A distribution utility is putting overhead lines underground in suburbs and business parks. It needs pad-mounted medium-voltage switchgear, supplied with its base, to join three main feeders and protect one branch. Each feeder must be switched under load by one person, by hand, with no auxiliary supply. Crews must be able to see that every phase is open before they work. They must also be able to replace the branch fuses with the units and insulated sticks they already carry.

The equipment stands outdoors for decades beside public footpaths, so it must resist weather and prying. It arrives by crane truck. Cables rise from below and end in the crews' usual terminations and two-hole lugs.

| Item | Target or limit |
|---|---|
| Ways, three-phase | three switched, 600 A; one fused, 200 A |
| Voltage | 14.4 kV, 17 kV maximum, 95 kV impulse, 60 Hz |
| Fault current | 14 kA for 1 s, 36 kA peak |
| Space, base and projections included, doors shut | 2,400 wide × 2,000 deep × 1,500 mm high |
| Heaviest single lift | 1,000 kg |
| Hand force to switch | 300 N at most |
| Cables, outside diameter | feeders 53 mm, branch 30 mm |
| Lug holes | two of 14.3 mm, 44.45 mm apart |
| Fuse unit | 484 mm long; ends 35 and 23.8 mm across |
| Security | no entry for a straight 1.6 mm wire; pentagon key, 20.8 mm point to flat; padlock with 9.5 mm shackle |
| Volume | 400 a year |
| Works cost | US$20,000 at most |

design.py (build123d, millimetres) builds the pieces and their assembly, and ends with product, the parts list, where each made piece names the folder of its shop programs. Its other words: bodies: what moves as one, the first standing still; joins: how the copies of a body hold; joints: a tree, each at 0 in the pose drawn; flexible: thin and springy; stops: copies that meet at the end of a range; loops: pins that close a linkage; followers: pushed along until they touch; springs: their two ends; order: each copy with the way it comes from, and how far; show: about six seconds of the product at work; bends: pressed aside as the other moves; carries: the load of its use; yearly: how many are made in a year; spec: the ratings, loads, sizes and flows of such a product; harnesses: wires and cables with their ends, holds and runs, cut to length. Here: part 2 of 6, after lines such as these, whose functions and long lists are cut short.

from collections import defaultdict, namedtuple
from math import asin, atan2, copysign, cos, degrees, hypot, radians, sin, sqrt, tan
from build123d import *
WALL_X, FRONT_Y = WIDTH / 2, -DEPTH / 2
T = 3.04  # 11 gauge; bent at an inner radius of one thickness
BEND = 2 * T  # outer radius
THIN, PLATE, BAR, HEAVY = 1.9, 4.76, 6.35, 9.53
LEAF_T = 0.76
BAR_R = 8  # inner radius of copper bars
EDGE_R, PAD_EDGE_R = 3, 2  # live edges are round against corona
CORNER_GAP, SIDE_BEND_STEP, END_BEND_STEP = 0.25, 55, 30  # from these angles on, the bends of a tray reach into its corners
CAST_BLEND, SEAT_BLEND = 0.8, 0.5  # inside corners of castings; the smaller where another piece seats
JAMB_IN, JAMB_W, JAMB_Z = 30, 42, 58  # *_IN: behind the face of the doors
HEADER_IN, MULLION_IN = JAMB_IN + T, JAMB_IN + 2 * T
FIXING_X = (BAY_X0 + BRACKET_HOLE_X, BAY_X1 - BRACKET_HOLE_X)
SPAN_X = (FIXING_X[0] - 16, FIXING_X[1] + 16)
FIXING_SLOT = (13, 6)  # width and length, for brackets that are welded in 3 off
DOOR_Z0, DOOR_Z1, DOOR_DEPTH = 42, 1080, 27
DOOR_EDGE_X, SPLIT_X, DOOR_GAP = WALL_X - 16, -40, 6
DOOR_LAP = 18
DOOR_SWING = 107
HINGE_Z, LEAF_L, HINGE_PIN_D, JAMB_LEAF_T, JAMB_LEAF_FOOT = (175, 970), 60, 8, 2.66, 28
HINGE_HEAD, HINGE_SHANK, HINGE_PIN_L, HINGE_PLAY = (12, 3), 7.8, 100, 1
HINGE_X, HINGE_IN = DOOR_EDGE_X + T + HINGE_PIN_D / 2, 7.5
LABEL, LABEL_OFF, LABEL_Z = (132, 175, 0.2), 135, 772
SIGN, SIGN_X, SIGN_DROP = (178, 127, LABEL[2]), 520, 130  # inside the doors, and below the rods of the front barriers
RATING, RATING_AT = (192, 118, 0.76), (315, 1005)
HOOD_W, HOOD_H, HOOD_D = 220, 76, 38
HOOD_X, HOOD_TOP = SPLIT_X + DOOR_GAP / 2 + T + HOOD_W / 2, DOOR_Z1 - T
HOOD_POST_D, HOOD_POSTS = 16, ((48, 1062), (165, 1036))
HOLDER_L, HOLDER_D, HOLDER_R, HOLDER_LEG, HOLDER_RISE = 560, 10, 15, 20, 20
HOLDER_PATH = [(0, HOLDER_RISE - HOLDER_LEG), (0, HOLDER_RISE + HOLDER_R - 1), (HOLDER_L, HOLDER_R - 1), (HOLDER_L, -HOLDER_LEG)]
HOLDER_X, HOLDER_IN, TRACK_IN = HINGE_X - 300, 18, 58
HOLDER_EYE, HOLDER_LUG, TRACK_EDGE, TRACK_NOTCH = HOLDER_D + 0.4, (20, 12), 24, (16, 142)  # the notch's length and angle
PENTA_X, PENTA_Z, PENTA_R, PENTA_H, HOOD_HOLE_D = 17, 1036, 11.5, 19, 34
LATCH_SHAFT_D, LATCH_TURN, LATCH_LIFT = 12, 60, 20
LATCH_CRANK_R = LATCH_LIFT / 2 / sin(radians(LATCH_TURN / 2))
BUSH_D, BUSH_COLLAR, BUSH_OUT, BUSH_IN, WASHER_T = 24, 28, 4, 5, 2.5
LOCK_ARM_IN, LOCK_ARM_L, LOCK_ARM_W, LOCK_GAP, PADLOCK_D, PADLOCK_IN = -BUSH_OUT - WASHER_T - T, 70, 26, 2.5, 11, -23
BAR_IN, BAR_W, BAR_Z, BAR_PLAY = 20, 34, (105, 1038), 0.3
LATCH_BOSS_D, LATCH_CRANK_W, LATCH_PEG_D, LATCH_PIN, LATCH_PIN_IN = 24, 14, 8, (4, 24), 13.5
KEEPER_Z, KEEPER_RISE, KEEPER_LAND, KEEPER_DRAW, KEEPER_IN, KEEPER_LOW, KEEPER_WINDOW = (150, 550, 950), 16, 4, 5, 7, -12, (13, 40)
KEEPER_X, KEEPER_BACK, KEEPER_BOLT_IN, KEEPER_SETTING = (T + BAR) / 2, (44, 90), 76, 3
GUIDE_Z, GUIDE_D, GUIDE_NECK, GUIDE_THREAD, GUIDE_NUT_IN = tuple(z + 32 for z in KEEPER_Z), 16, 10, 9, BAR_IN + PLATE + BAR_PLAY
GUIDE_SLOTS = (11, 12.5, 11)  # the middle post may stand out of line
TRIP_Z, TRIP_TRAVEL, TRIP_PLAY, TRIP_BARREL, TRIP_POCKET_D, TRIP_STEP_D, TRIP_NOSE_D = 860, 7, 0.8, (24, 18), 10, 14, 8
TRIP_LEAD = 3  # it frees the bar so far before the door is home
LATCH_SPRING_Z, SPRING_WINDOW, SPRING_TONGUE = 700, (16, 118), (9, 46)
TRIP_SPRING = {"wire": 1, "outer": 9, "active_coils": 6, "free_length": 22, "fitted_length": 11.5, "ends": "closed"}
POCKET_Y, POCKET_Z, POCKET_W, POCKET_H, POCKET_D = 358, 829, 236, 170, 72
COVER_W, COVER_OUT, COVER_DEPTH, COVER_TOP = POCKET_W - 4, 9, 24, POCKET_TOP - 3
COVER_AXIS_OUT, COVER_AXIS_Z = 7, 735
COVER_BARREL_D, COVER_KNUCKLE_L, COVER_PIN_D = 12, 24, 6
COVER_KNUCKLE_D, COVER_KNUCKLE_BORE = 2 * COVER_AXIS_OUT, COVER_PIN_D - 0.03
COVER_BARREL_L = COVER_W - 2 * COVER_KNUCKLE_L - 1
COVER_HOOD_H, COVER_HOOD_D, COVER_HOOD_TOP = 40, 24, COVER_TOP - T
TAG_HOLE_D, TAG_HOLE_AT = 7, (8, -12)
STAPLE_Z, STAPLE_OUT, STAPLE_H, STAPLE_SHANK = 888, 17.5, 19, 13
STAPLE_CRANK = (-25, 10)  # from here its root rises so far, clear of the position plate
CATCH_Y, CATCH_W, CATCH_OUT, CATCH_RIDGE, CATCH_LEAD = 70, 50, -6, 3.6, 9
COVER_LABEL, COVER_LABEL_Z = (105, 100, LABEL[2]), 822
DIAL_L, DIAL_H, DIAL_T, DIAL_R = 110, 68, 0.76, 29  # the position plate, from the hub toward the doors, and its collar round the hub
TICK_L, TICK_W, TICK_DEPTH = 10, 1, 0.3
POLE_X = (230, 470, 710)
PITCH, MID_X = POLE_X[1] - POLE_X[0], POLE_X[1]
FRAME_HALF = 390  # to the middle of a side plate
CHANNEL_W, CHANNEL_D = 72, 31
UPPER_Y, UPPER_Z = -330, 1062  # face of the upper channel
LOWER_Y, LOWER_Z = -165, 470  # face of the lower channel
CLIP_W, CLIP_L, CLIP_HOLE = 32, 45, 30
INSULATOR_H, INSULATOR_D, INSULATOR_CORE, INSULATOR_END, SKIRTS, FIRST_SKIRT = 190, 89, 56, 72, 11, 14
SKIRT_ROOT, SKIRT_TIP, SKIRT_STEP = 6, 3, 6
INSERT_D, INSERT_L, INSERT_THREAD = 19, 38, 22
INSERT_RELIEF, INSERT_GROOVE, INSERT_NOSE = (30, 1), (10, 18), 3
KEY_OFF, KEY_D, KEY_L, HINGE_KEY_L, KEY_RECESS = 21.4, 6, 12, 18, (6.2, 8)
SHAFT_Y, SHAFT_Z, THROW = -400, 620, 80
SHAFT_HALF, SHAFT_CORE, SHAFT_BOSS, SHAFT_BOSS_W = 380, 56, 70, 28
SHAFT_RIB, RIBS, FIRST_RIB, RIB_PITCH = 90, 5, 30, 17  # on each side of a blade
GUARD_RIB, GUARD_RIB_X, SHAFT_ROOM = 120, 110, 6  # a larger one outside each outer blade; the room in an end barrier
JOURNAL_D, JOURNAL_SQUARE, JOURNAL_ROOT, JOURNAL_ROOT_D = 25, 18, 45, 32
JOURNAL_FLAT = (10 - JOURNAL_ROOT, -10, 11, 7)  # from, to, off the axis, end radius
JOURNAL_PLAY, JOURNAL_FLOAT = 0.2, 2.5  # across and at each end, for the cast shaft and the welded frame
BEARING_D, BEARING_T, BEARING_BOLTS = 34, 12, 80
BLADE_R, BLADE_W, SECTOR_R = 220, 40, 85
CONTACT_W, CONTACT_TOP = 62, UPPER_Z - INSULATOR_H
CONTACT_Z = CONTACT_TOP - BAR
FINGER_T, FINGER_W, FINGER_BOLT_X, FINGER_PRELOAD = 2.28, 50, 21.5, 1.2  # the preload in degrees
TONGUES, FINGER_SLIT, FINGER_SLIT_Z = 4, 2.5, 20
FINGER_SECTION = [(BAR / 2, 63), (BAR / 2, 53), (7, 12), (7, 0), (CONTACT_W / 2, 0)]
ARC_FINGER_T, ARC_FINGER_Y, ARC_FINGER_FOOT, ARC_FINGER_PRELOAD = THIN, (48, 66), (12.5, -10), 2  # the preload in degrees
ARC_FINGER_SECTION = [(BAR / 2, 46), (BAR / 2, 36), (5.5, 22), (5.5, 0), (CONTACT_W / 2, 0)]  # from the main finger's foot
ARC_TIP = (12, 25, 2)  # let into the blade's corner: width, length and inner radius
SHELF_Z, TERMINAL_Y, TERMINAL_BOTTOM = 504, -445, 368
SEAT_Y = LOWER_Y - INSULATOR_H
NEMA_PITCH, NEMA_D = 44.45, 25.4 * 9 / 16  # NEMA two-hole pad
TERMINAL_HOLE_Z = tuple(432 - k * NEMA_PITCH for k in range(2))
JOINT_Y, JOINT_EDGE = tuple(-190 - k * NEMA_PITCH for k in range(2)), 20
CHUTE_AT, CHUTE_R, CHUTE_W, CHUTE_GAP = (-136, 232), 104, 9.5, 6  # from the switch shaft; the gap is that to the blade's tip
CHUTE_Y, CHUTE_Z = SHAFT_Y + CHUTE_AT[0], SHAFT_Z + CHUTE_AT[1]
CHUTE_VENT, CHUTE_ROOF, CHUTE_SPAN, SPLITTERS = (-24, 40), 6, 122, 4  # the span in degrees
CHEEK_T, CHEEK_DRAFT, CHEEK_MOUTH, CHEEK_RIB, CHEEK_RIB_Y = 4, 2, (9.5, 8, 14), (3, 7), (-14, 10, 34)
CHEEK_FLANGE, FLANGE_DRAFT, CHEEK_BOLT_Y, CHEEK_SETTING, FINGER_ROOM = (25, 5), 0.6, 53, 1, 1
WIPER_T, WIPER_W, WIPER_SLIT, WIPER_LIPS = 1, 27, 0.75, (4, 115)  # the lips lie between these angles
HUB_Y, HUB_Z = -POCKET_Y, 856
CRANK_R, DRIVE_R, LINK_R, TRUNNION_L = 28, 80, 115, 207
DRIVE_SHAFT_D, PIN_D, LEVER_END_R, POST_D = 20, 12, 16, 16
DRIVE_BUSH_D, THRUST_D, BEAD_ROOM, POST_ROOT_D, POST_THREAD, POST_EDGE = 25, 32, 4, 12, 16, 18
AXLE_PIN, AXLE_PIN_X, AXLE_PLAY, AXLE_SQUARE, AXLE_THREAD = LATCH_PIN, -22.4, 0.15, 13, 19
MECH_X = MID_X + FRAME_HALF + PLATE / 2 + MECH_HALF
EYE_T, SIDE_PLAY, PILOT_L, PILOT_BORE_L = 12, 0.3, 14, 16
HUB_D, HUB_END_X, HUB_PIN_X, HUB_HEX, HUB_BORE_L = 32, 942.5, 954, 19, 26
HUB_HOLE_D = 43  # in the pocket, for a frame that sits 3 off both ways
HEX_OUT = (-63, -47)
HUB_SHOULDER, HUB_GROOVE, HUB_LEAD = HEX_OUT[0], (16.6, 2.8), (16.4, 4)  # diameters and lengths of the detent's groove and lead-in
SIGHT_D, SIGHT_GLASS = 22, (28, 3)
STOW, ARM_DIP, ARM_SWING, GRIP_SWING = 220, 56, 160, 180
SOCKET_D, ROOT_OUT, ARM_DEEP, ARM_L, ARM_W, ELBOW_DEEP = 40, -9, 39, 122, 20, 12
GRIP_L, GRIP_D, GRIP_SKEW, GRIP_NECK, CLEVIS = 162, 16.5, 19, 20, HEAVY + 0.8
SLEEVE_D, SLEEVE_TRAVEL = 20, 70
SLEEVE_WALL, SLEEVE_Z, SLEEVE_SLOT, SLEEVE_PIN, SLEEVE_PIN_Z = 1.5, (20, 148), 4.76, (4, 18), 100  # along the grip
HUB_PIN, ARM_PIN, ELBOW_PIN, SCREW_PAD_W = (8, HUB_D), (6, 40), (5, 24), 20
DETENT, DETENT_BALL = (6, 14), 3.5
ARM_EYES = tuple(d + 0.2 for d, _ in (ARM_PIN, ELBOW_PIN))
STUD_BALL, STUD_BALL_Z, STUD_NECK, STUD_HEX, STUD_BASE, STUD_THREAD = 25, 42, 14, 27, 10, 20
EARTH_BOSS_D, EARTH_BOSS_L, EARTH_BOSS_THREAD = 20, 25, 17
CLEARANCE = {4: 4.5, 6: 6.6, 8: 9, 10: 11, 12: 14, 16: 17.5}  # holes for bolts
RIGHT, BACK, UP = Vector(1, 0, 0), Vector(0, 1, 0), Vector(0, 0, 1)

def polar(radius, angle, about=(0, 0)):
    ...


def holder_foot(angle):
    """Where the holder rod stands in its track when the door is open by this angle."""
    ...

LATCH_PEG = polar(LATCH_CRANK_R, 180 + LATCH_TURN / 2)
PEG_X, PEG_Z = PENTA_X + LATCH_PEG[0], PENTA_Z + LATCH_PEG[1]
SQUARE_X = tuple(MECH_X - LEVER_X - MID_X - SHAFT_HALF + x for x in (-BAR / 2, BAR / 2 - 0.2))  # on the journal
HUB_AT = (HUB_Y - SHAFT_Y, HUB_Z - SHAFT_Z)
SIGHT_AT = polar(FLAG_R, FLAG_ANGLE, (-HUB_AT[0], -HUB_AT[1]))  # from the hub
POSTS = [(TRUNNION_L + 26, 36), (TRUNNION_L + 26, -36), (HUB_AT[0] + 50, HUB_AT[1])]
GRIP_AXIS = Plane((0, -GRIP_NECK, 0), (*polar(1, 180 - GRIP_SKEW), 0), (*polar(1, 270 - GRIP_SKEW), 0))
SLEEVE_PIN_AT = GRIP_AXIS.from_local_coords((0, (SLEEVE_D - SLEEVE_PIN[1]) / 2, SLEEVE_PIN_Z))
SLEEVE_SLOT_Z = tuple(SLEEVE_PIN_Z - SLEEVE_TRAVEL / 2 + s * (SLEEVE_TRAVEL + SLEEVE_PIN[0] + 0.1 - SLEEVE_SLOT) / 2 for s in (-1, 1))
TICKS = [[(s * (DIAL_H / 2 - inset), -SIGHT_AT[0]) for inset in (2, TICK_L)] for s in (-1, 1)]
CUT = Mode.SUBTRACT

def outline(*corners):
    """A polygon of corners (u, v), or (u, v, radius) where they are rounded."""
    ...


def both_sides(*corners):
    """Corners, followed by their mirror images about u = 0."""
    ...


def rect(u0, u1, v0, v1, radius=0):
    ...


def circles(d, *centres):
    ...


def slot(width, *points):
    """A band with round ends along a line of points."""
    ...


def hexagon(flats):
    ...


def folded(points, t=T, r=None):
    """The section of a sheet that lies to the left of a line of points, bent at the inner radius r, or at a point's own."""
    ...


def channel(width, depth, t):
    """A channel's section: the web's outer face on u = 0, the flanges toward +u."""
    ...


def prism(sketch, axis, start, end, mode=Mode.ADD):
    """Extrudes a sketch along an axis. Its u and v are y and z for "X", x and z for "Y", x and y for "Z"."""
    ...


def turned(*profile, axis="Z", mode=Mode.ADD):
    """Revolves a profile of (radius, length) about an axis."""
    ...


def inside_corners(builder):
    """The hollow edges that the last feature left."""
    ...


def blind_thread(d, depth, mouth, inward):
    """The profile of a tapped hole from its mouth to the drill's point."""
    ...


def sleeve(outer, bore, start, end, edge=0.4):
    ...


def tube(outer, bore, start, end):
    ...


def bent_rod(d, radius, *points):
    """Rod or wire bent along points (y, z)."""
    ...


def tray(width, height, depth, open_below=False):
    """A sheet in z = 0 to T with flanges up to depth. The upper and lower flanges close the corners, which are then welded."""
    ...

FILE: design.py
# ---------------------------------------------------------------- Doors and latch: y = 0 is the face of the doors


def make_right_door():
    x0 = SPLIT_X + DOOR_GAP / 2
    with BuildPart() as door:
        add(Pos((x0 + DOOR_EDGE_X) / 2, 0, (DOOR_Z0 + DOOR_Z1) / 2) * Rot(-90, 0, 0) * tray(DOOR_EDGE_X - x0, DOOR_Z1 - DOOR_Z0, DOOR_DEPTH))
        prism(circles(BUSH_D + 0.2, (PENTA_X, PENTA_Z)), "Y", 0, T, CUT)
        prism(circles(CLEARANCE[8], *HOOD_POSTS), "Y", 0, T, CUT)
    return door.part


def make_left_door():
    x1, lap_in = SPLIT_X - DOOR_GAP / 2, DOOR_DEPTH + 0.5
    with BuildPart() as door:
        add(Pos((x1 - DOOR_EDGE_X) / 2, 0, (DOOR_Z0 + DOOR_Z1) / 2) * Rot(-90, 0, 0) * tray(DOOR_EDGE_X + x1, DOOR_Z1 - DOOR_Z0, DOOR_DEPTH))
        ends = DOOR_Z0 + T + CORNER_GAP, DOOR_Z1 - T - CORNER_GAP
        prism(rect(x1 - T, x1, DOOR_DEPTH / 2, DOOR_DEPTH), "Z", *ends, CUT)
        prism(folded([(x1, DOOR_DEPTH / 2), (x1, lap_in), (x1 + DOOR_LAP, lap_in)]), "Z", *ends)  # the right door shuts on this lap
    return door.part


def make_latch_hood():
    """Open below, for the padlock."""
    with BuildPart() as hood:
        add(Pos(0, -HOOD_D, -HOOD_H / 2) * Rot(-90, 0, 180) * tray(HOOD_W, HOOD_H, HOOD_D, open_below=True))
        prism(circles(HOOD_HOLE_D, (PENTA_X - HOOD_X, PENTA_Z - HOOD_TOP)), "Y", -HOOD_D, T - HOOD_D, CUT)
    return hood.part


def make_hood_post():
    """Welded into the hood, and bolted from inside the door, so that the latch shaft is fitted after coating and can be changed."""
    r = HOOD_POST_D / 2
    with BuildPart() as post:
        turned((0, T - HOOD_D), (r, T - HOOD_D), (r, -0.5), (r - 0.5, 0), *blind_thread(8, POST_THREAD, 0, -1))
    return post.part


def plaque(width, height, t, radius):
    with BuildPart() as part:
        prism(rect(-width / 2, width / 2, -height / 2, height / 2, radius), "Y", -t, 0)
    return part.part


def make_warning_label():
    return plaque(*LABEL, 6)


def make_danger_sign():
    return plaque(*SIGN, 6)


def make_rating_plate():
    return plaque(*RATING, 3)


def hinge_leaf(t, side, length):
    """A leaf along +y, curled three quarters round the pin."""
    r = HINGE_PIN_D / 2
    with BuildPart() as leaf:
        with BuildSketch():
            Circle(r + t)
            Circle(r, mode=CUT)
            add(rect(0, side * 2 * HINGE_PIN_D, 0, length), mode=CUT)
            add(rect(side * r, side * (r + t), 0, length))
        extrude(amount=LEAF_L / 2, both=True)
    return leaf.part


def make_door_leaf():
    return hinge_leaf(T, -1, DOOR_DEPTH - HINGE_IN - 2)


def make_jamb_leaf():
    x, y = HINGE_PIN_D / 2 + JAMB_LEAF_T, JAMB_IN - HINGE_IN
    with BuildPart() as leaf:
        add(hinge_leaf(JAMB_LEAF_T, 1, y / 2))
        prism(folded([(x, y / 2), (x, y), (x - JAMB_LEAF_FOOT, y)], JAMB_LEAF_T), "Z", -LEAF_L / 2, LEAF_L / 2)
    return leaf.part


def make_hinge_pin():
    """Its head is welded to the door's leaf against tampering; its end runs in the jamb's."""
    (head, high), r = HINGE_HEAD, HINGE_SHANK / 2
    with BuildPart() as part:
        turned((0, high), (head / 2, high, 2), (head / 2, 0), (r, 0), (r, 1 - HINGE_PIN_L), (r - 0.6, -HINGE_PIN_L), (0, -HINGE_PIN_L))
    return part.part


def make_holder_rod():
    """Both legs end in M10 threads."""
    return bent_rod(HOLDER_D, HOLDER_R, *HOLDER_PATH)


def make_holder_lug():
    root, edge = HOLDER_LUG
    with BuildPart() as lug:
        prism(outline(*both_sides((root, T - HOLDER_IN), (edge, edge, 8))), "Z", -PLATE / 2, PLATE / 2)
        Hole(HOLDER_EYE / 2)
    return lug.part


def make_earth_boss():
    """Welded inside a door, with its face left bare."""
    r = EARTH_BOSS_D / 2
    with BuildPart() as boss:
        turned((0, 0), (r, 0), (r, EARTH_BOSS_L - 0.5), (r - 0.5, EARTH_BOSS_L), *blind_thread(8, EARTH_BOSS_THREAD, EARTH_BOSS_L, -1))
    return boss.part


def make_holder_track():
    """Wind on the open door drives the rod into the notch at the slot's end."""
    shut, wide, rear = holder_foot(0), holder_foot(DOOR_SWING), TRACK_IN + TRACK_EDGE
    end = (wide - (HOLDER_EYE - HOLDER_D) / 2, TRACK_IN)
    with BuildPart() as track:
        prism(outline((shut - TRACK_EDGE, MULLION_IN), (wide + TRACK_EDGE, MULLION_IN), (wide + TRACK_EDGE, rear, 6), (shut - TRACK_EDGE, rear, 6)), "Z", -PLATE / 2, PLATE / 2)
        prism(slot(HOLDER_EYE, (shut - 3, TRACK_IN), end, polar(*TRACK_NOTCH, end)), "Z", -PLATE, PLATE, CUT)
    return track.part


def make_latch_bush():
    bore, r, collar = LATCH_SHAFT_D / 2, BUSH_D / 2, BUSH_COLLAR / 2
    with BuildPart() as bush:
        turned((bore, -BUSH_OUT), (collar - 1, -BUSH_OUT), (collar, 1 - BUSH_OUT), (collar, 0), (r, 0), (r, BUSH_IN - 0.5), (r - 0.5, BUSH_IN), (bore, BUSH_IN), axis="Y")
    return bush.part


def latch_shaft_blank():
    r, top, end = LATCH_SHAFT_D / 2 - 0.04, LOCK_ARM_IN - PENTA_H, BAR_IN - 1
    with BuildPart() as blank:
        turned((0, top), (PENTA_R - 1.5, top), (PENTA_R + 0.5, top + 1.5), (PENTA_R + 0.5, LOCK_ARM_IN), (r, LOCK_ARM_IN), (r, end - 0.6), (r - 0.6, end), (0, end), axis="Y")
    return blank.part


def make_latch_shaft():
    """Its head takes the utilities' pentagon socket, 20.8 from point to flat."""
    with BuildPart() as shaft:
        add(latch_shaft_blank())
        with BuildSketch(Plane.XZ.offset(-LOCK_ARM_IN)):
            Circle(2 * PENTA_R)
            RegularPolygon(PENTA_R, 5, rotation=90, mode=CUT)
        extrude(amount=PENTA_H, mode=CUT)
        prism(circles(LATCH_PIN[0], (0, LATCH_PIN_IN)), "Z", -LATCH_SHAFT_D, LATCH_SHAFT_D, CUT)
    return shaft.part


def make_lock_arm():
    """The hole in its flange meets that of the lock tab only when the door is latched; the padlock hangs down from both."""
    half, back = LOCK_ARM_W / 2, LOCK_ARM_IN + T
    with BuildPart() as arm:
        prism(folded([(LOCK_ARM_L, T + 1.5 - HOOD_D), (LOCK_ARM_L, back), (0, back)], T, 5), "Z", -half, half)
        prism(circles(LOCK_ARM_W), "Y", LOCK_ARM_IN, back)
        prism(circles(LATCH_SHAFT_D + 0.2), "Y", LOCK_ARM_IN, back, CUT)
        prism(circles(PADLOCK_D, (PADLOCK_IN, 0)), "X", LOCK_ARM_L - T, LOCK_ARM_L, CUT)
    return arm.part


def make_lock_tab():
    """Stands in the corner between the hood's front and top."""
    front, back, top, low = T - HOOD_D, PADLOCK_IN + LOCK_ARM_W / 2, HOOD_TOP - T - PENTA_Z, -LOCK_ARM_W / 2
    with BuildPart() as tab:
        prism(outline((front, low), (back, low, 8), (back, top), (front + BEND, top), (front, top - BEND)), "X", 0, PLATE)
        prism(circles(PADLOCK_D, (PADLOCK_IN, 0)), "X", 0, PLATE, CUT)
    return tab.part


def latch_crank_casting():
    front, back = BUSH_IN + WASHER_T + 0.2, BAR_IN - 0.5
    with BuildPart() as casting:
        prism(circles(LATCH_BOSS_D), "Y", front, back)
        prism(slot(LATCH_CRANK_W, (0, 0), LATCH_PEG), "Y", front, back)
        fillet(casting.edges().filter_by(Axis.Y).filter_by(lambda e: e.is_interior), 4)
        prism(circles(LATCH_PEG_D, LATCH_PEG), "Y", back, BAR_IN + PLATE + 1)
        fillet(casting.edges(Select.LAST).sort_by(Axis.Y)[0], 0.5)
    return casting.part


def make_latch_crank():
    with BuildPart() as crank:
        add(latch_crank_casting())
        prism(circles(LATCH_SHAFT_D), "Y", 0, BAR_IN, CUT)
        prism(circles(LATCH_PIN[0], (0, LATCH_PIN_IN)), "Z", -LATCH_BOSS_D, LATCH_BOSS_D, CUT)
    return crank.part


def make_latch_bar():
    """A tongue guides its spring. The step of the trip plunger enters the round end of its slot."""
    window, tongue, tip = SPRING_WINDOW[0] / 2, SPRING_TONGUE[0] / 2, LATCH_SPRING_Z + SPRING_TONGUE[1]
    with BuildPart() as bar:
        with BuildSketch(Plane.XZ):
            add(rect(-BAR_W / 2, BAR_W / 2, *BAR_Z, 4))
            add(slot(LATCH_PEG_D + BAR_PLAY, (PENTA_X - LATCH_CRANK_R - 1, PEG_Z), (PEG_X + 1, PEG_Z)), mode=CUT)
            for z, width in zip(GUIDE_Z, GUIDE_SLOTS):
                play = (width - GUIDE_NECK) / 2
                add(slot(width, (0, z - play), (0, z - LATCH_LIFT + play)), mode=CUT)
            for z in KEEPER_Z:
                add(rect(KEEPER_X - KEEPER_WINDOW[0] / 2, KEEPER_X + KEEPER_WINDOW[0] / 2, z - KEEPER_WINDOW[1], z + 0.5, 1), mode=CUT)
            add(slot(TRIP_NOSE_D + 2 * TRIP_PLAY, (0, TRIP_Z), (0, TRIP_Z - LATCH_LIFT)), mode=CUT)
            add(circles(TRIP_STEP_D + 2 * TRIP_PLAY, (0, TRIP_Z - LATCH_LIFT)), mode=CUT)
            add(rect(-window, window, LATCH_SPRING_Z, LATCH_SPRING_Z + SPRING_WINDOW[1]), mode=CUT)
            add(outline((-tongue, LATCH_SPRING_Z), (tongue, LATCH_SPRING_Z), (tongue, tip, 3), (-tongue, tip, 3)))
        extrude(amount=-PLATE)
    return bar.part


def make_guide_post():
    r, neck, seat, end = GUIDE_D / 2, GUIDE_NECK / 2, GUIDE_NUT_IN, GUIDE_NUT_IN + GUIDE_THREAD
    stud = [(2.3, seat), (2.3, seat + 1.5), (3, seat + 2.2), (3, end - 0.7), (2.3, end), (0, end)]  # M6
    with BuildPart() as post:
        turned((0, T), (r, T), (r, BAR_IN - 0.1), (neck, BAR_IN - 0.1), (neck, seat), *stud, axis="Y")
    return post.part


def make_spring_seat():
    """Its nose stands in the window of the latch bar."""
    foot, nose, shoulder = BAR_W / 2 - 1, SPRING_WINDOW[0] / 2 - 0.5, BAR_IN - 1
    with BuildPart() as seat:
        prism(outline(*both_sides((foot, T), (foot, shoulder), (nose, shoulder), (nose, JAMB_IN, 2))), "Z", 0, PLATE)
    return seat.part


def make_trip_barrel():
    return sleeve(*TRIP_BARREL, T, BAR_IN - 0.5)


def make_trip_plunger():
    """Holds the raised bar while the door is open; the mullion pushes it back as the door shuts."""
    mouth, floor, collar, shoulder = 5, T + TRIP_SPRING["fitted_length"], BAR_IN - TRIP_TRAVEL, BAR_IN - TRIP_LEAD
    r, pocket, step, nose = TRIP_BARREL[1] / 2 - 0.05, TRIP_POCKET_D / 2, TRIP_STEP_D / 2, TRIP_NOSE_D / 2
    outside = [(r, mouth), (r, collar), (step, collar), (step, shoulder), (nose, shoulder), (nose, MULLION_IN - 1), (nose - 1, MULLION_IN)]
    with BuildPart() as plunger:
        turned((pocket, mouth), *outside, (0, MULLION_IN), (0, floor), (pocket, floor))
    return plunger.part


def make_keeper():
    """Three hooks on one strip. The ramp behind each nose draws the door tight; on the upright land below it, a pull on the door can't lift the bar."""
    land, (front, back) = BAR_IN - BAR_PLAY, KEEPER_BACK
    throat = [(BAR_IN + 11, KEEPER_RISE), (BAR_IN + 8, 0, 1), (land, 0), (land, KEEPER_LAND), (land - KEEPER_DRAW, KEEPER_RISE, 1)]
    with BuildPart() as keeper:
        with BuildSketch(Plane.YZ):
            add(rect(front, back, KEEPER_Z[0] + 2 * KEEPER_LOW, KEEPER_Z[-1] - 2 * KEEPER_LOW, 4))
            with Locations(*[(0, z) for z in KEEPER_Z]):
                add(outline((back, KEEPER_LOW), (back, KEEPER_RISE), *throat, (KEEPER_IN, KEEPER_RISE, 4), (KEEPER_IN, KEEPER_LOW, 4)))
                add(circles(8, (KEEPER_BOLT_IN, 0)), mode=CUT)  # M8
        extrude(amount=BAR / 2, both=True)
    return keeper.part


# ---------------------------------------------------------------- Handle pocket: x = 0 is the face of the wall

FACING_IN, FACING_OUT = Plane((0, 0, 0), (0, -1, 0), (-1, 0, 0)), Plane.YZ


def handle_pocket(side):
    """The sight hole lies on the side of the hub that is toward the doors."""
    with BuildPart() as pocket:
        add(Pos(-POCKET_D, 0, POCKET_Z) * (FACING_OUT * tray(POCKET_W + BEND, POCKET_H + BEND, POCKET_D - T)))
        prism(circles(HUB_HOLE_D, (0, HUB_Z)), "X", -POCKET_D, T - POCKET_D, CUT)
        prism(circles(SIGHT_D, (side * SIGHT_AT[0], HUB_Z + SIGHT_AT[1])), "X", -POCKET_D, T - POCKET_D, CUT)
    return pocket.part


def make_pocket():
    return handle_pocket(1)


def make_left_pocket():
    return handle_pocket(-1)


def make_sight_glass():
    with BuildPart() as glass:
        prism(circles(SIGHT_GLASS[0]), "Z", 0, SIGHT_GLASS[1])
    return glass.part


def make_staple():
    root, top, low, (knee, rise) = T - POCKET_D, STAPLE_H / 2, STAPLE_H / 2 - STAPLE_SHANK, STAPLE_CRANK
    with BuildPart() as staple:
        with BuildSketch(Plane.XZ):
            add(outline((root, low + rise), (knee, low), (STAPLE_OUT, low), (STAPLE_OUT, top), (knee, top), (root, top + rise)))
            with Locations((STAPLE_OUT, 0)):
                Circle(STAPLE_H / 2)
                Circle(PADLOCK_D / 2, mode=CUT)
        extrude(amount=PLATE / 2, both=True)
    return staple.part


def make_cover_catch():
    """A leaf whose ridge snaps into the top flange of the cover, and lets go at a pull of about 10 N."""
    root = T - POCKET_D
    with BuildPart() as catch:
        prism(folded([(CATCH_OUT + CATCH_LEAD, -3), (CATCH_OUT, CATCH_RIDGE), (CATCH_OUT - CATCH_RIDGE - 1, -1), (root, -1), (root, -16)], LEAF_T, 3.1), "Y", -CATCH_W / 2, CATCH_W / 2)
    return catch.part


def make_cover():
    low = COVER_AXIS_Z + COVER_BARREL_D / 2
    with BuildPart() as cover:
        add(Pos(COVER_OUT, 0, (low + COVER_TOP) / 2) * (FACING_IN * tray(COVER_W, COVER_TOP - low, COVER_DEPTH, open_below=True)))
        for s in (-1, 1):  # room for the pocket's lower edge and the knuckles
            prism(rect(s * (COVER_W / 2 - BEND - 0.5), s * COVER_W, low, low + 8), "X", -COVER_DEPTH, COVER_OUT, CUT)
            prism(rect(s * COVER_BARREL_L / 2, s * COVER_W, low, low + 2), "X", 0, COVER_OUT, CUT)
        prism(rect(-4, 4, STAPLE_Z - STAPLE_H / 2 - 2, STAPLE_Z + STAPLE_H / 2 + 2, 1), "X", 0, COVER_OUT, CUT)
        prism(rect(CATCH_OUT - CATCH_RIDGE, CATCH_OUT + 5.5, CATCH_Y - CATCH_W / 2 - 1, CATCH_Y + CATCH_W / 2 + 1), "Z", COVER_TOP - T, COVER_TOP, CUT)
    return cover.part


def make_cover_hood():
    """Shields the padlock's shackle. The hole in its end takes a tag."""
    with BuildPart() as hood:
        add(Pos(COVER_HOOD_D, 0, -COVER_HOOD_H / 2) * (FACING_IN * tray(COVER_W - BEND, COVER_HOOD_H, COVER_HOOD_D, open_below=True)))
        prism(circles(TAG_HOLE_D, TAG_HOLE_AT), "Y", -COVER_W, 0, CUT)
    return hood.part


def make_cover_barrel():
    return tube(COVER_BARREL_D, COVER_PIN_D + 0.4, -COVER_BARREL_L / 2, COVER_BARREL_L / 2)


def make_cover_knuckle():
    """Its flat back is welded to the wall."""
    r = COVER_KNUCKLE_D / 2
    with BuildPart() as knuckle:
        with BuildSketch():
            Circle(r)
            add(rect(-r, 0, -r, r))
            Circle(COVER_KNUCKLE_BORE / 2, mode=CUT)
        extrude(amount=COVER_KNUCKLE_L / 2, both=True)
    return knuckle.part


def make_cover_label():
    return plaque(*COVER_LABEL, 4)


def position_plate_blank():
    with BuildPart() as blank:
        prism(outline(*both_sides((DIAL_H / 2, -DIAL_R, DIAL_R), (DIAL_H / 2, DIAL_L, 2))), "Z", 0, DIAL_T)
        prism(circles(HUB_D + 1), "Z", 0, DIAL_T, CUT)
    return blank.part


def make_position_plate():
    """Centred on the fitted hub, it closes the pocket's wide hole. At each end of the throw a mark of the flag stands under its
    lower tick. It serves either hand."""
    with BuildPart() as plate:
        add(position_plate_blank())
        for tick in TICKS:
            prism(slot(TICK_W, *tick), "Z", DIAL_T - TICK_DEPTH, DIAL_T, CUT)
    return plate.part


# ---------------------------------------------------------------- Hub and folding handle: z points out of the wall, y along the stowed arm


def hub_blank():
    """The ball of the handle's detent rides up the lead-in, and drops into the groove on any flat."""
    r, bore, end, shoulder, tip, corner = HUB_D / 2, DRIVE_SHAFT_D / 2, HUB_END_X - WALL_X, HUB_SHOULDER, HEX_OUT[1], HUB_HEX / 2 + 2
    near, far = (sum(HEX_OUT) / 2 + s * HUB_GROOVE[1] / 2 for s in (-1, 1))
    groove = [(corner, near), (HUB_GROOVE[0] / 2, near), (HUB_GROOVE[0] / 2, far), (corner, far)]
    with BuildPart() as blank:
        turned((0, end), (r - 1, end), (r, end + 1), (r, shoulder - 1), (r - 1, shoulder), (corner, shoulder), *groove, (corner, tip - HUB_LEAD[1]), (HUB_LEAD[0] / 2, tip), (0, tip))
        turned((0, end), (bore + 0.5, end), (bore, end + 0.5), (bore, end + HUB_BORE_L), (0, end + HUB_BORE_L), mode=CUT)
    return blank.part


def make_hub():
    with BuildPart() as hub:
        add(hub_blank())
        with BuildSketch(Plane.XY.offset(HUB_SHOULDER)):
            Circle(HUB_D)
            RegularPolygon(HUB_HEX / 2, 6, major_radius=False, mode=CUT)
        extrude(amount=HEX_OUT[1] - HUB_SHOULDER, mode=CUT)
        prism(circles(HUB_PIN[0], (0, HUB_PIN_X - WALL_X)), "X", -HUB_D, HUB_D, CUT)
    return hub.part


def handle_socket_casting():
    with BuildPart() as casting:
        prism(circles(SOCKET_D), "Z", HEX_OUT[0], ROOT_OUT + ARM_W / 2)
        chamfer(casting.edges().filter_by(GeomType.CIRCLE), 1.5)
        prism(rect(-SCREW_PAD_W / 2, SCREW_PAD_W / 2, HEX_OUT[0] + 2.5, ROOT_OUT - 8, 5), "Y", -SOCKET_D / 2 - 1, 0)  # pad for the detent
        fillet(casting.edges(Select.NEW), SEAT_BLEND)
        prism(hexagon(HUB_HEX + 0.3), "Z", HEX_OUT[0], HEX_OUT[1] + 1, CUT)
        fillet(inside_corners(casting), SEAT_BLEND)
        ends = [polar(60, angle, (0, ROOT_OUT)) for angle in (-ARM_DIP, ARM_SWING - ARM_DIP)]  # the slot's floor stops the arm both ways
        with BuildSketch(Plane.YZ):
            add(slot(ARM_W + 0.1, ends[0], (0, ROOT_OUT), ends[1]))
            add(outline(ends[0], (60, 60), ends[1], (0, ROOT_OUT)))
        extrude(amount=CLEVIS / 2, both=True, mode=CUT)
        fillet(inside_corners(casting), SEAT_BLEND)
    return casting.part


def make_handle_socket():
    """Fits the 19 mm hexagon; after switching it is pulled off by hand, and set back by two flats to be stowed."""
    with BuildPart() as socket:
        add(handle_socket_casting())
        prism(circles(ARM_PIN[0], (0, ROOT_OUT)), "X", -SOCKET_D, SOCKET_D, CUT)
        prism(circles(DETENT[0], (0, sum(HEX_OUT) / 2)), "Y", -SOCKET_D, 0, CUT)  # M6
    return socket.part


def make_handle_arm():
    with BuildPart() as arm:
        prism(slot(ARM_W, (0, 0), (ARM_DEEP / tan(radians(ARM_DIP)), -ARM_DEEP), (ARM_L, -ARM_DEEP), (ARM_L, -ELBOW_DEEP)), "X", -HEAVY / 2, HEAVY / 2)
        prism(circles(ARM_EYES[0]), "X", -HEAVY, HEAVY, CUT)
        prism(circles(ARM_EYES[1], (ARM_L, -ELBOW_DEEP)), "X", -HEAVY, HEAVY, CUT)
    return arm.part


def handle_grip_casting():
    half, side = ARM_W / 2, ELBOW_PIN[1] / 2
    with BuildPart() as casting:
        prism(outline((half, -half, half - 1), (half, half, half - 1), (-GRIP_NECK - half / 2, half), (-GRIP_NECK - half / 2, -half)), "X", -side, side)
        with BuildSketch(GRIP_AXIS):
            Circle(GRIP_D / 2)
        extrude(amount=(GRIP_L - GRIP_NECK) / cos(radians(GRIP_SKEW)))
        fillet(casting.edges(Select.NEW).filter_by(lambda edge: edge.is_interior), SEAT_BLEND)
        fillet(casting.edges().filter_by(GeomType.CIRCLE).sort_by(Axis.Y)[0], 5)
        prism(rect(-CLEVIS / 2, CLEVIS / 2, -half - 0.05, ARM_W), "Z", -ARM_W, ARM_W, CUT)
    return casting.part


def make_handle_grip():
    """Cranked, so that it folds back beside the hub."""
    with BuildPart() as grip:
        add(handle_grip_casting())
        prism(circles(ELBOW_PIN[0]), "X", -ARM_W, ARM_W, CUT)
        prism(circles(SLEEVE_PIN[0], (SLEEVE_PIN_AT.X, SLEEVE_PIN_AT.Y)), "Z", -GRIP_D, GRIP_D, CUT)
    return grip.part


def make_handle_sleeve():
    """Drawn out along the grip, it reaches above the roof, where 230 N charge the spring."""
    with BuildPart() as part:
        add(tube(SLEEVE_D, SLEEVE_D - 2 * SLEEVE_WALL, *SLEEVE_Z))
        prism(slot(SLEEVE_SLOT, *[(0, z) for z in SLEEVE_SLOT_Z]), "Y", 0, SLEEVE_D, CUT)
    return part.part


# ---------------------------------------------------------------- Bay frame and insulators


def make_frame_channel():
    with BuildPart() as part:
        prism(channel(CHANNEL_W, CHANNEL_D, PLATE), "X", *SPAN_X)
        prism(circles(CLEARANCE[10], *[(x, 0) for x in POLE_X]), "Y", 0, PLATE, CUT)
        for x in FIXING_X:
            prism(slot(FIXING_SLOT[0], *[(x + s * FIXING_SLOT[1] / 2, 0) for s in (-1, 1)]), "Y", 0, PLATE, CUT)
        prism(circles(KEY_D, *[(x + s * KEY_OFF, 0) for x in POLE_X for s in (-1, 1)]), "Y", 0, PLATE, CUT)
    return part.part

def side_plate(*rear_edge):
    """Joins the two channels. The shaft's journal goes in through the slot, and the bearing after it."""
    half, front = CHANNEL_W / 2 - 2 * PLATE, SHAFT_Y - 32
    with BuildPart() as plate:
        prism(outline((LOWER_Y, LOWER_Z - half), *rear_edge, (UPPER_Y + half, UPPER_Z), (UPPER_Y - half, UPPER_Z), (front, SHAFT_Z + 70, 20), (front, SHAFT_Z - 62, 20), (LOWER_Y - 55, LOWER_Z - half, 20)), "X", -PLATE / 2, PLATE / 2)
        prism(circles(BEARING_D + 0.2, (SHAFT_Y, SHAFT_Z)), "X", -PLATE, PLATE, CUT)
        prism(rect(front, SHAFT_Y, SHAFT_Z - JOURNAL_D / 2 - 0.5, SHAFT_Z + JOURNAL_D / 2 + 0.5), "X", -PLATE, PLATE, CUT)
        prism(circles(CLEARANCE[8], *[(SHAFT_Y, SHAFT_Z + s * BEARING_BOLTS / 2) for s in (-1, 1)]), "X", -PLATE, PLATE, CUT)
    return plate.part


def make_frame_plate():
    return side_plate((LOWER_Y, SHAFT_Z - 70, 20), (UPPER_Y + 25, SHAFT_Z + 70, 40))


def mechanism_holes(post_d):
    with BuildSketch() as holes:
        add(circles(DRIVE_BUSH_D, HUB_AT))
        add(circles(POST_D, (TRUNNION_L, 0)))
        add(circles(post_d, *POSTS))
    return holes.sketch


def make_mechanism_plate():
    rear = SHAFT_Y + POSTS[0][0] + POST_EDGE
    with BuildPart() as plate:
        add(side_plate((LOWER_Y, LOWER_Z + CHANNEL_W / 2 + 8, 20), (rear, SHAFT_Z - 70, 20), (rear, SHAFT_Z + 70, 20), (HUB_Y + 80, HUB_Z, 40)))
        prism(Pos(SHAFT_Y, SHAFT_Z) * mechanism_holes(POST_ROOT_D + 0.2), "X", -PLATE, PLATE, CUT)
    return plate.part


def make_barrier_clip():
    with BuildPart() as clip:
        prism(outline((-CLIP_W / 2, 0), (-CLIP_W / 2, -CLIP_L, 10), (CLIP_W / 2, -CLIP_L, 10), (CLIP_W / 2, 0)), "X", -HEAVY / 2, HEAVY / 2)
        prism(circles(8, (0, -CLIP_HOLE)), "X", -HEAVY, HEAVY, CUT)  # M8
    return clip.part


def insert_profile(radius):
    """The outside of an insert, from its face inward, with a groove that keys it."""
    r, (near, far) = INSERT_D / 2, INSERT_GROOVE
    return [(radius, 0), (r, 0), (r, near), (r - 2, near + 2), (r - 2, far - 2), (r, far), (r, INSERT_L - INSERT_NOSE), (r - INSERT_NOSE, INSERT_L), (0, INSERT_L)]


def skirt(core, rim, middle):
    """The profile of a tapered skirt; its root has no radius"""
    return [(core, middle - SKIRT_ROOT / 2), (rim, middle - SKIRT_TIP / 2), (rim, middle + SKIRT_TIP / 2), (core, middle + SKIRT_ROOT / 2)]


def make_insulator():
    """Large and small skirts in turn. The recesses in each end take key pins where the insulator carries a cable terminal."""
    core, pitch, skirts = INSULATOR_CORE / 2, (INSULATOR_H - 2 * FIRST_SKIRT) / (SKIRTS - 1), []
    for k in range(SKIRTS):
        z, r = FIRST_SKIRT + k * pitch, INSULATOR_D / 2 - SKIRT_STEP * (k % 2)
        skirts += skirt(core, r, z)
    end = [*insert_profile(INSULATOR_END / 2)[::-1], (INSULATOR_END / 2 + 2, FIRST_SKIRT - 3)]
    with BuildPart() as insulator:
        turned(*end, *skirts[1:-1], *[(r, INSULATOR_H - z) for r, z in reversed(end)])
        with Locations(Pos(0, 0, INSULATOR_H), Rot(180, 0, 0)):
            Hole(INSERT_RELIEF[0] / 2, INSERT_RELIEF[1])
            with Locations((-KEY_OFF, 0), (KEY_OFF, 0)):
                Hole(KEY_RECESS[0] / 2, KEY_RECESS[1])
    return insulator.part


def make_insert():
    with BuildPart() as insert:
        turned(*insert_profile(5)[1:], *blind_thread(10, INSERT_THREAD, 0, 1)[::-1])
    return insert.part


# ---------------------------------------------------------------- Switch
# A pole has about 65 microohms: terminal 6, fingers 10, blade 18, pad 9, sliding contacts 17 and bolted joints 5.


def blade_blank():
    """The sector stays in the hinge jaw over the whole throw."""
    half = BLADE_W / 2
    with BuildPart() as blank:
        with BuildSketch(Plane.YZ) as face:
            Circle(SECTOR_R)
            add(outline((half, 0), (half, -2 * SECTOR_R), (-2 * SECTOR_R, -2 * SECTOR_R), (-2 * SECTOR_R, 8), (half, 8)), mode=Mode.INTERSECT)
            add(rect(-half, half, 0, 2 * BLADE_R))
            Circle(BLADE_R, mode=Mode.INTERSECT)
            fillet(face.vertices().filter_by(lambda v: v.X < 0 or hypot(v.X, v.Y) > SECTOR_R - 1), 6)
            Circle(8, mode=CUT)  # keys it in the shaft
        extrude(amount=BAR / 2, both=True)
    return blank.part


def tipped_blade():
    """Its round edges lead it into jaws, arcing fingers and wiper both ways."""
    with BuildPart() as blade:
        add(blade_blank())
        fillet([edge for face in blade.faces().filter_by(Axis.X) for edge in face.outer_wire().edges()], EDGE_R)
    return blade.part


def at_arcing_corner(blade, mode):
    """A blade without the corner that makes first and breaks last, or that corner alone."""
    width, length, radius = ARC_TIP
    with BuildPart() as part:
        add(blade)
        prism(rect(BLADE_W / 2 - width, BLADE_W, BLADE_R - length, BLADE_R + length, radius), "X", -BAR, BAR, mode)
    return part.part


def make_blade():
    return at_arcing_corner(tipped_blade(), CUT)


def make_arcing_tip():
    """The arc roots on it, and spares the blade's copper."""
    return at_arcing_corner(tipped_blade(), Mode.INTERSECT)


def journal_blank():
    root, r, bore = JOURNAL_ROOT_D / 2, (JOURNAL_D - JOURNAL_PLAY) / 2, PIN_D / 2
    collar, end = FRAME_HALF - PLATE / 2 - SHAFT_HALF - JOURNAL_FLOAT, SQUARE_X[1]
    with BuildPart() as blank:
        turned((0, -JOURNAL_ROOT), (root, -JOURNAL_ROOT, 5), (root, collar), (r, collar), (r, end - 0.5), (r - 0.5, end), (0, end), axis="X")
        turned((0, end), (bore + 0.4, end), (bore, end - 0.4), (bore, end - PILOT_BORE_L), (0, end - PILOT_BORE_L), axis="X", mode=CUT)
    return blank.part


def make_journal():
    """x = 0 is the end of the epoxy. Flats key the root; the square takes the output lever, and the bore the axle."""
    start, end, off, radius = JOURNAL_FLAT
    with BuildPart() as journal:
        add(journal_blank())
        for s in (-1, 1):
            prism(rect(start, end, s * off, s * JOURNAL_ROOT_D, radius), "Y", -JOURNAL_D, JOURNAL_D, CUT)
        with BuildSketch(Plane.YZ.offset(SQUARE_X[0])):
            Circle(JOURNAL_D)
            Rectangle(JOURNAL_SQUARE, JOURNAL_SQUARE, mode=CUT)
        extrude(amount=BAR, mode=CUT)
        prism(circles(AXLE_PIN[0], (MECH_X + AXLE_PIN_X - MID_X - SHAFT_HALF, 0)), "Y", -JOURNAL_D, JOURNAL_D, CUT)
    return journal.part


def make_switch_shaft():
    """Ribbed epoxy, cast round the blades and journals, and plain where it passes a barrier."""
    core, boss, rib = SHAFT_CORE / 2, SHAFT_BOSS / 2, SHAFT_RIB / 2
    side = [(boss, SHAFT_BOSS_W / 2), (core, SHAFT_BOSS_W / 2 + 4)]
    for k in range(RIBS):
        side += skirt(core, rib, FIRST_RIB + k * RIB_PITCH)
    poles = [(r, k * PITCH + s * x) for k in (-1, 0, 1) for s in (-1, 1) for r, x in side[::s]]
    first, last = (skirt(core, GUARD_RIB / 2, s * (PITCH + GUARD_RIB_X)) for s in (-1, 1))
    with BuildPart() as shaft:
        turned((0, -SHAFT_HALF), (core, -SHAFT_HALF), *first, *poles, *last, (core, SHAFT_HALF), (0, SHAFT_HALF), axis="X")
        with GridLocations(PITCH, 0, 3, 1):
            add(make_blade(), mode=CUT)
        with PolarLocations(SHAFT_HALF, 2):
            add(make_journal(), mode=CUT)
    return shaft.part


def shaft_bearing_casting(stock=0):
    with BuildPart() as casting:
        prism(rect(-21, 21, -BEARING_BOLTS / 2 - 12, BEARING_BOLTS / 2 + 12, 16), "Z", -stock, BEARING_T)
        prism(circles(BEARING_D + 2 * stock), "Z", -PLATE - stock, 0)
        if stock:
            fillet(casting.edges(Select.NEW), CAST_BLEND)
        Hole(JOURNAL_D / 2 - stock)
    return casting.part


def make_shaft_bearing():
    with BuildPart() as bearing:
        add(shaft_bearing_casting())
        with GridLocations(0, BEARING_BOLTS, 1, 2):
            Hole(4)  # M8
    return bearing.part


def finger_strip(section, width, t, r=None):
    with BuildPart() as strip:
        prism(folded(section, t, r), "Y", -width / 2, width / 2)
        prism(circles(CLEARANCE[8], (FINGER_BOLT_X, 0)), "Z", 0, t, CUT)
    return strip.part


def make_contact_finger():
    """Spring copper, bent 0.9 further than it sits: its four tongues each find their own seat on the blade, with 65 N in all.
    A fault current draws the pair tighter."""
    upper, lower = (Vector(u, 0, v) for u, v in FINGER_SECTION[1:3])
    along, pitch = upper - lower, (FINGER_W + FINGER_SLIT) / TONGUES
    with BuildPart() as finger:
        add(finger_strip(FINGER_SECTION, FINGER_W, FINGER_T))
        with BuildSketch(Plane(lower + along * (FINGER_SLIT_Z - lower.Z) / along.Z, along, along.cross(BACK))):
            with Locations((FINGER_W / 2, 0)), GridLocations(0, pitch, 1, TONGUES - 1):
                SlotCenterToCenter(FINGER_W, FINGER_SLIT)
        extrude(amount=FINGER_BOLT_X, both=True, mode=CUT)
    return finger.part


def make_arcing_finger():
    """Stands ahead of the upper jaw, inside the arc compressor. It touches only the blade's tip, and makes first and breaks last."""
    (near, far), (inner, tail) = ARC_FINGER_Y, ARC_FINGER_FOOT
    with BuildPart() as finger:
        prism(folded(ARC_FINGER_SECTION, ARC_FINGER_T), "Y", near, far)
        prism(rect(inner, CONTACT_W / 2, tail, near), "Z", 0, ARC_FINGER_T)
        prism(circles(CLEARANCE[8], (FINGER_BOLT_X, 0)), "Z", 0, ARC_FINGER_T, CUT)
    return finger.part


def make_left_arcing_finger():
    with BuildPart() as finger:
        mirror(make_arcing_finger(), Plane.YZ)
    return finger.part


def pad_fixings():
    """A pad hangs under the upper insulator; its rear end is a NEMA two-hole pad for the bus link."""
    prism(circles(CLEARANCE[10], (0, UPPER_Y)), "Z", 0, BAR, CUT)
    prism(circles(NEMA_D, *[(0, y) for y in JOINT_Y]), "Z", 0, BAR, CUT)


def switch_pad_blank():
    with BuildPart() as blank:
        prism(rect(-CONTACT_W / 2, CONTACT_W / 2, CHUTE_Y + CHUTE_VENT[1], JOINT_Y[0] + JOINT_EDGE, 8), "Z", 0, BAR)
        pad_fixings()
        prism(circles(CLEARANCE[8], (-FINGER_BOLT_X, SHAFT_Y), (FINGER_BOLT_X, SHAFT_Y)), "Z", 0, BAR, CUT)
        prism(circles(6, *both_sides((FINGER_BOLT_X, CHUTE_Y + CHEEK_BOLT_Y))), "Z", 0, BAR, CUT)  # M6
    return blank.part


def make_switch_pad():
    with BuildPart() as pad:
        add(switch_pad_blank())
        fillet([edge for face in pad.faces().filter_by(Axis.Z) for edge in face.outer_wire().edges()], PAD_EDGE_R)
    return pad.part


def drafted(sketch, start, end, mode=Mode.ADD, draft=CHEEK_DRAFT):
    """Extrudes a sketch along x, narrowing from its start."""
    extrude(Plane.YZ.offset(start) * sketch, end - start, taper=draft, mode=mode)


def chute_front(wall=0):
    """The corners of the chamber's front, from the top down, or of a line so far outside it."""
    corners = [(CHUTE_VENT[0], CHUTE_R), (CHUTE_VENT[0], CHUTE_ROOF), *[polar(CHUTE_R + s * CHEEK_MOUTH[2], -CHUTE_SPAN) for s in (-1, 1)]]
    return [(y - wall, z) for y, z in corners] + [(0, -2 * CHUTE_R), (2 * CHUTE_R, 0)]


def finger_pocket(wall=0):
    """From, to, bottom and depth of the room for an arcing finger, or of a boss with this wall round it."""
    room, (near, far) = FINGER_ROOM + wall, ARC_FINGER_Y
    return -CHUTE_AT[0] - far - room, -CHUTE_AT[0] - near + room, CONTACT_Z - CHUTE_Z - FINGER_T - ARC_FINGER_SECTION[0][1] - room, ARC_FINGER_SECTION[2][0] + ARC_FINGER_T + room


def arc_chamber():
    """The hollow of one cheek. It widens along the round edge, where the wiper's lip bends aside."""
    face, top, rib, (mouth, land, lead), (near, far, low, deep) = CHUTE_W / 2, CONTACT_Z - CHUTE_Z, CHEEK_RIB[0], CHEEK_MOUTH, finger_pocket()
    groove = [(CHUTE_R - 0.15, mouth), (CHUTE_R, WIPER_W / 2), (CHUTE_R + WIPER_T, WIPER_W / 2), (CHUTE_R + WIPER_T + 0.15, mouth)]
    pitch = (CHUTE_VENT[1] - CHUTE_VENT[0] + rib) / (SPLITTERS + 1)
    with BuildPart() as chamber:
        turned((0, 0), (0, face), (CHUTE_R - lead, face), (CHUTE_R - land, mouth), *groove, (CHUTE_R + land, mouth), (CHUTE_R + land + 1, 0), axis="X")
        drafted(outline(*chute_front(), (2 * CHUTE_R, CHUTE_ROOF), (CHUTE_VENT[1], CHUTE_ROOF), (CHUTE_VENT[1], CHUTE_R)), 0, WIPER_W / 2 + 1, Mode.INTERSECT)
        drafted(rect(near, far, low, 2 * top, FINGER_ROOM), 0, deep)
        for k in range(1, SPLITTERS + 1):
            y = CHUTE_VENT[0] - rib / 2 + k * pitch
            tip = sqrt((BLADE_R + CHUTE_GAP + rib / 2) ** 2 - (CHUTE_AT[0] + y) ** 2) - CHUTE_AT[1]
            drafted(slot(rib, (y, tip), (y, 2 * top)), face, -1, CUT)
        split(bisect_by=Plane.XY.offset(top), keep=Keep.BOTTOM)
    return chamber.part


def make_arc_cheek():
    """Half an arc compressor. The blade draws the arc 130 long between faces that give off gas, while the wiper shuts the chamber
    behind and below. The gas blows across the arc, cools between the splitters, and leaves upward."""
    back, high, rim, top = CHUTE_W / 2 + CHEEK_T, WIPER_W / 2 + CHEEK_RIB[0], CHUTE_R + WIPER_T + CHEEK_RIB[0], CONTACT_Z - CHUTE_Z
    (_, land, lead), (*boss, proud), (near, far, _, deep), (width, thick), (rib, tall) = CHEEK_MOUTH, finger_pocket(CHEEK_T), finger_pocket(), CHEEK_FLANGE, CHEEK_RIB
    foot, bolt = top - FINGER_T - ARC_FINGER_T - FINGER_ROOM, (FINGER_BOLT_X - CHEEK_SETTING, CHEEK_BOLT_Y)
    with BuildPart() as cheek:
        turned((0, 0), (rim + 0.6, 0), (rim, high), (CHUTE_R - land, high), (CHUTE_R - lead - CHEEK_T, back), (0, back), axis="X")
        drafted(rect(*boss, 2 * top, CHEEK_T), 0, proud)
        for y in CHEEK_RIB_Y:
            drafted(slot(rib, (y, land / 2 - sqrt(CHUTE_R**2 - y**2)), (y, 2 * top)), back, back + tall)
        drafted(outline(*chute_front(CHEEK_T), (2 * CHUTE_R, CHUTE_R)), 0, high + 1, Mode.INTERSECT)
        drafted(rect(CHEEK_BOLT_Y - width / 2, CHEEK_BOLT_Y + width / 2, top - thick - 0.06, 2 * top), back, CONTACT_W / 2, draft=FLANGE_DRAFT)
        split(bisect_by=Plane.XY.offset(top), keep=Keep.BOTTOM)
        prism(slot(CLEARANCE[6], polar(width, CHEEK_DRAFT, bolt), bolt, polar(width, -CHEEK_DRAFT, bolt)), "Z", CHUTE_ROOF, top, CUT)
        for end, depth in ((far + 0.2, deep - 1), (2 * rim, ARC_FINGER_FOOT[0] - FINGER_ROOM)):  # room for the arcing finger's foot and tail
            drafted(rect(near - 0.2, end, foot, 2 * top), high + 1, depth, CUT)
        add(arc_chamber(), mode=CUT)
    return cheek.part


def make_left_arc_cheek():
    with BuildPart() as cheek:
        mirror(make_arc_cheek(), Plane.YZ)
    return cheek.part


def make_arc_wiper():
    """Lies in the grooves of both cheeks. Its two lips wipe the passing blade, and close on the arc behind it."""
    outer, (first, last), lip = CHUTE_R + WIPER_T, WIPER_LIPS, CHEEK_MOUTH[0] - 0.5
    with BuildPart() as wiper:
        revolve(rect(-WIPER_W / 2, WIPER_W / 2, CHUTE_R, outer), -Axis.X, CHUTE_SPAN - 0.3)
        prism(rect(-WIPER_W / 2, WIPER_W / 2, CHUTE_R, outer), "Z", 0, CHUTE_ROOF - 0.5)
        prism(outline((0, 0), *[polar(2 * outer, -angle) for angle in (last, (first + last) / 2, first)]), "X", -WIPER_SLIT / 2, WIPER_SLIT / 2, CUT)
        for angle in WIPER_LIPS:
            prism(Rot(0, 0, -angle) * rect(0, 2 * outer, -WIPER_SLIT / 2, WIPER_SLIT / 2), "X", -lip, lip, CUT)
    return wiper.part


def make_switch_terminal():
    """Carries the hinge jaw; its front leg is a NEMA two-hole pad."""
    with BuildPart() as terminal:
        prism(folded([(SEAT_Y, LOWER_Z - 22), (SEAT_Y, SHELF_Z), (TERMINAL_Y, SHELF_Z), (TERMINAL_Y, TERMINAL_BOTTOM)], BAR, BAR_R), "X", -CONTACT_W / 2, CONTACT_W / 2)
        prism(circles(CLEARANCE[10], (0, LOWER_Z)), "Y", TERMINAL_Y, SEAT_Y, CUT)
        prism(circles(NEMA_D, *[(0, z) for z in TERMINAL_HOLE_Z]), "Y", TERMINAL_Y, TERMINAL_Y + BAR, CUT)
        prism(circles(CLEARANCE[8], (-FINGER_BOLT_X, SHAFT_Y), (FINGER_BOLT_X, SHAFT_Y)), "Z", SHELF_Z - BAR, SHELF_Z, CUT)
        prism(circles(KEY_D, (-KEY_OFF, LOWER_Z), (KEY_OFF, LOWER_Z)), "Y", SEAT_Y - BAR, SEAT_Y, CUT)
    return terminal.part


def make_ground_stud():
    """A 25 mm ball for the clamp of a portable earth, on an M10 thread."""
    with BuildPart() as stud:
        with BuildSketch(Plane.XZ) as side:
            add(outline((0, -STUD_THREAD), (4, -STUD_THREAD), (5, 1 - STUD_THREAD), (5, 0), (STUD_HEX, 0), (STUD_HEX, STUD_BASE), (STUD_NECK / 2, STUD_BASE), (STUD_NECK / 2, STUD_BALL_Z), (0, STUD_BALL_Z)))
            add(circles(STUD_BALL, (0, STUD_BALL_Z)))
            add(rect(-STUD_BALL, 0, 0, 2 * STUD_BALL_Z), mode=CUT)
            fillet(side.vertices().filter_by(lambda v: abs(v.X - STUD_NECK / 2) < 0.01), 3)
        revolve(axis=Axis.Z)
        prism(hexagon(STUD_HEX), "Z", -STUD_THREAD, 2 * STUD_BALL_Z, Mode.INTERSECT)
    return stud.part
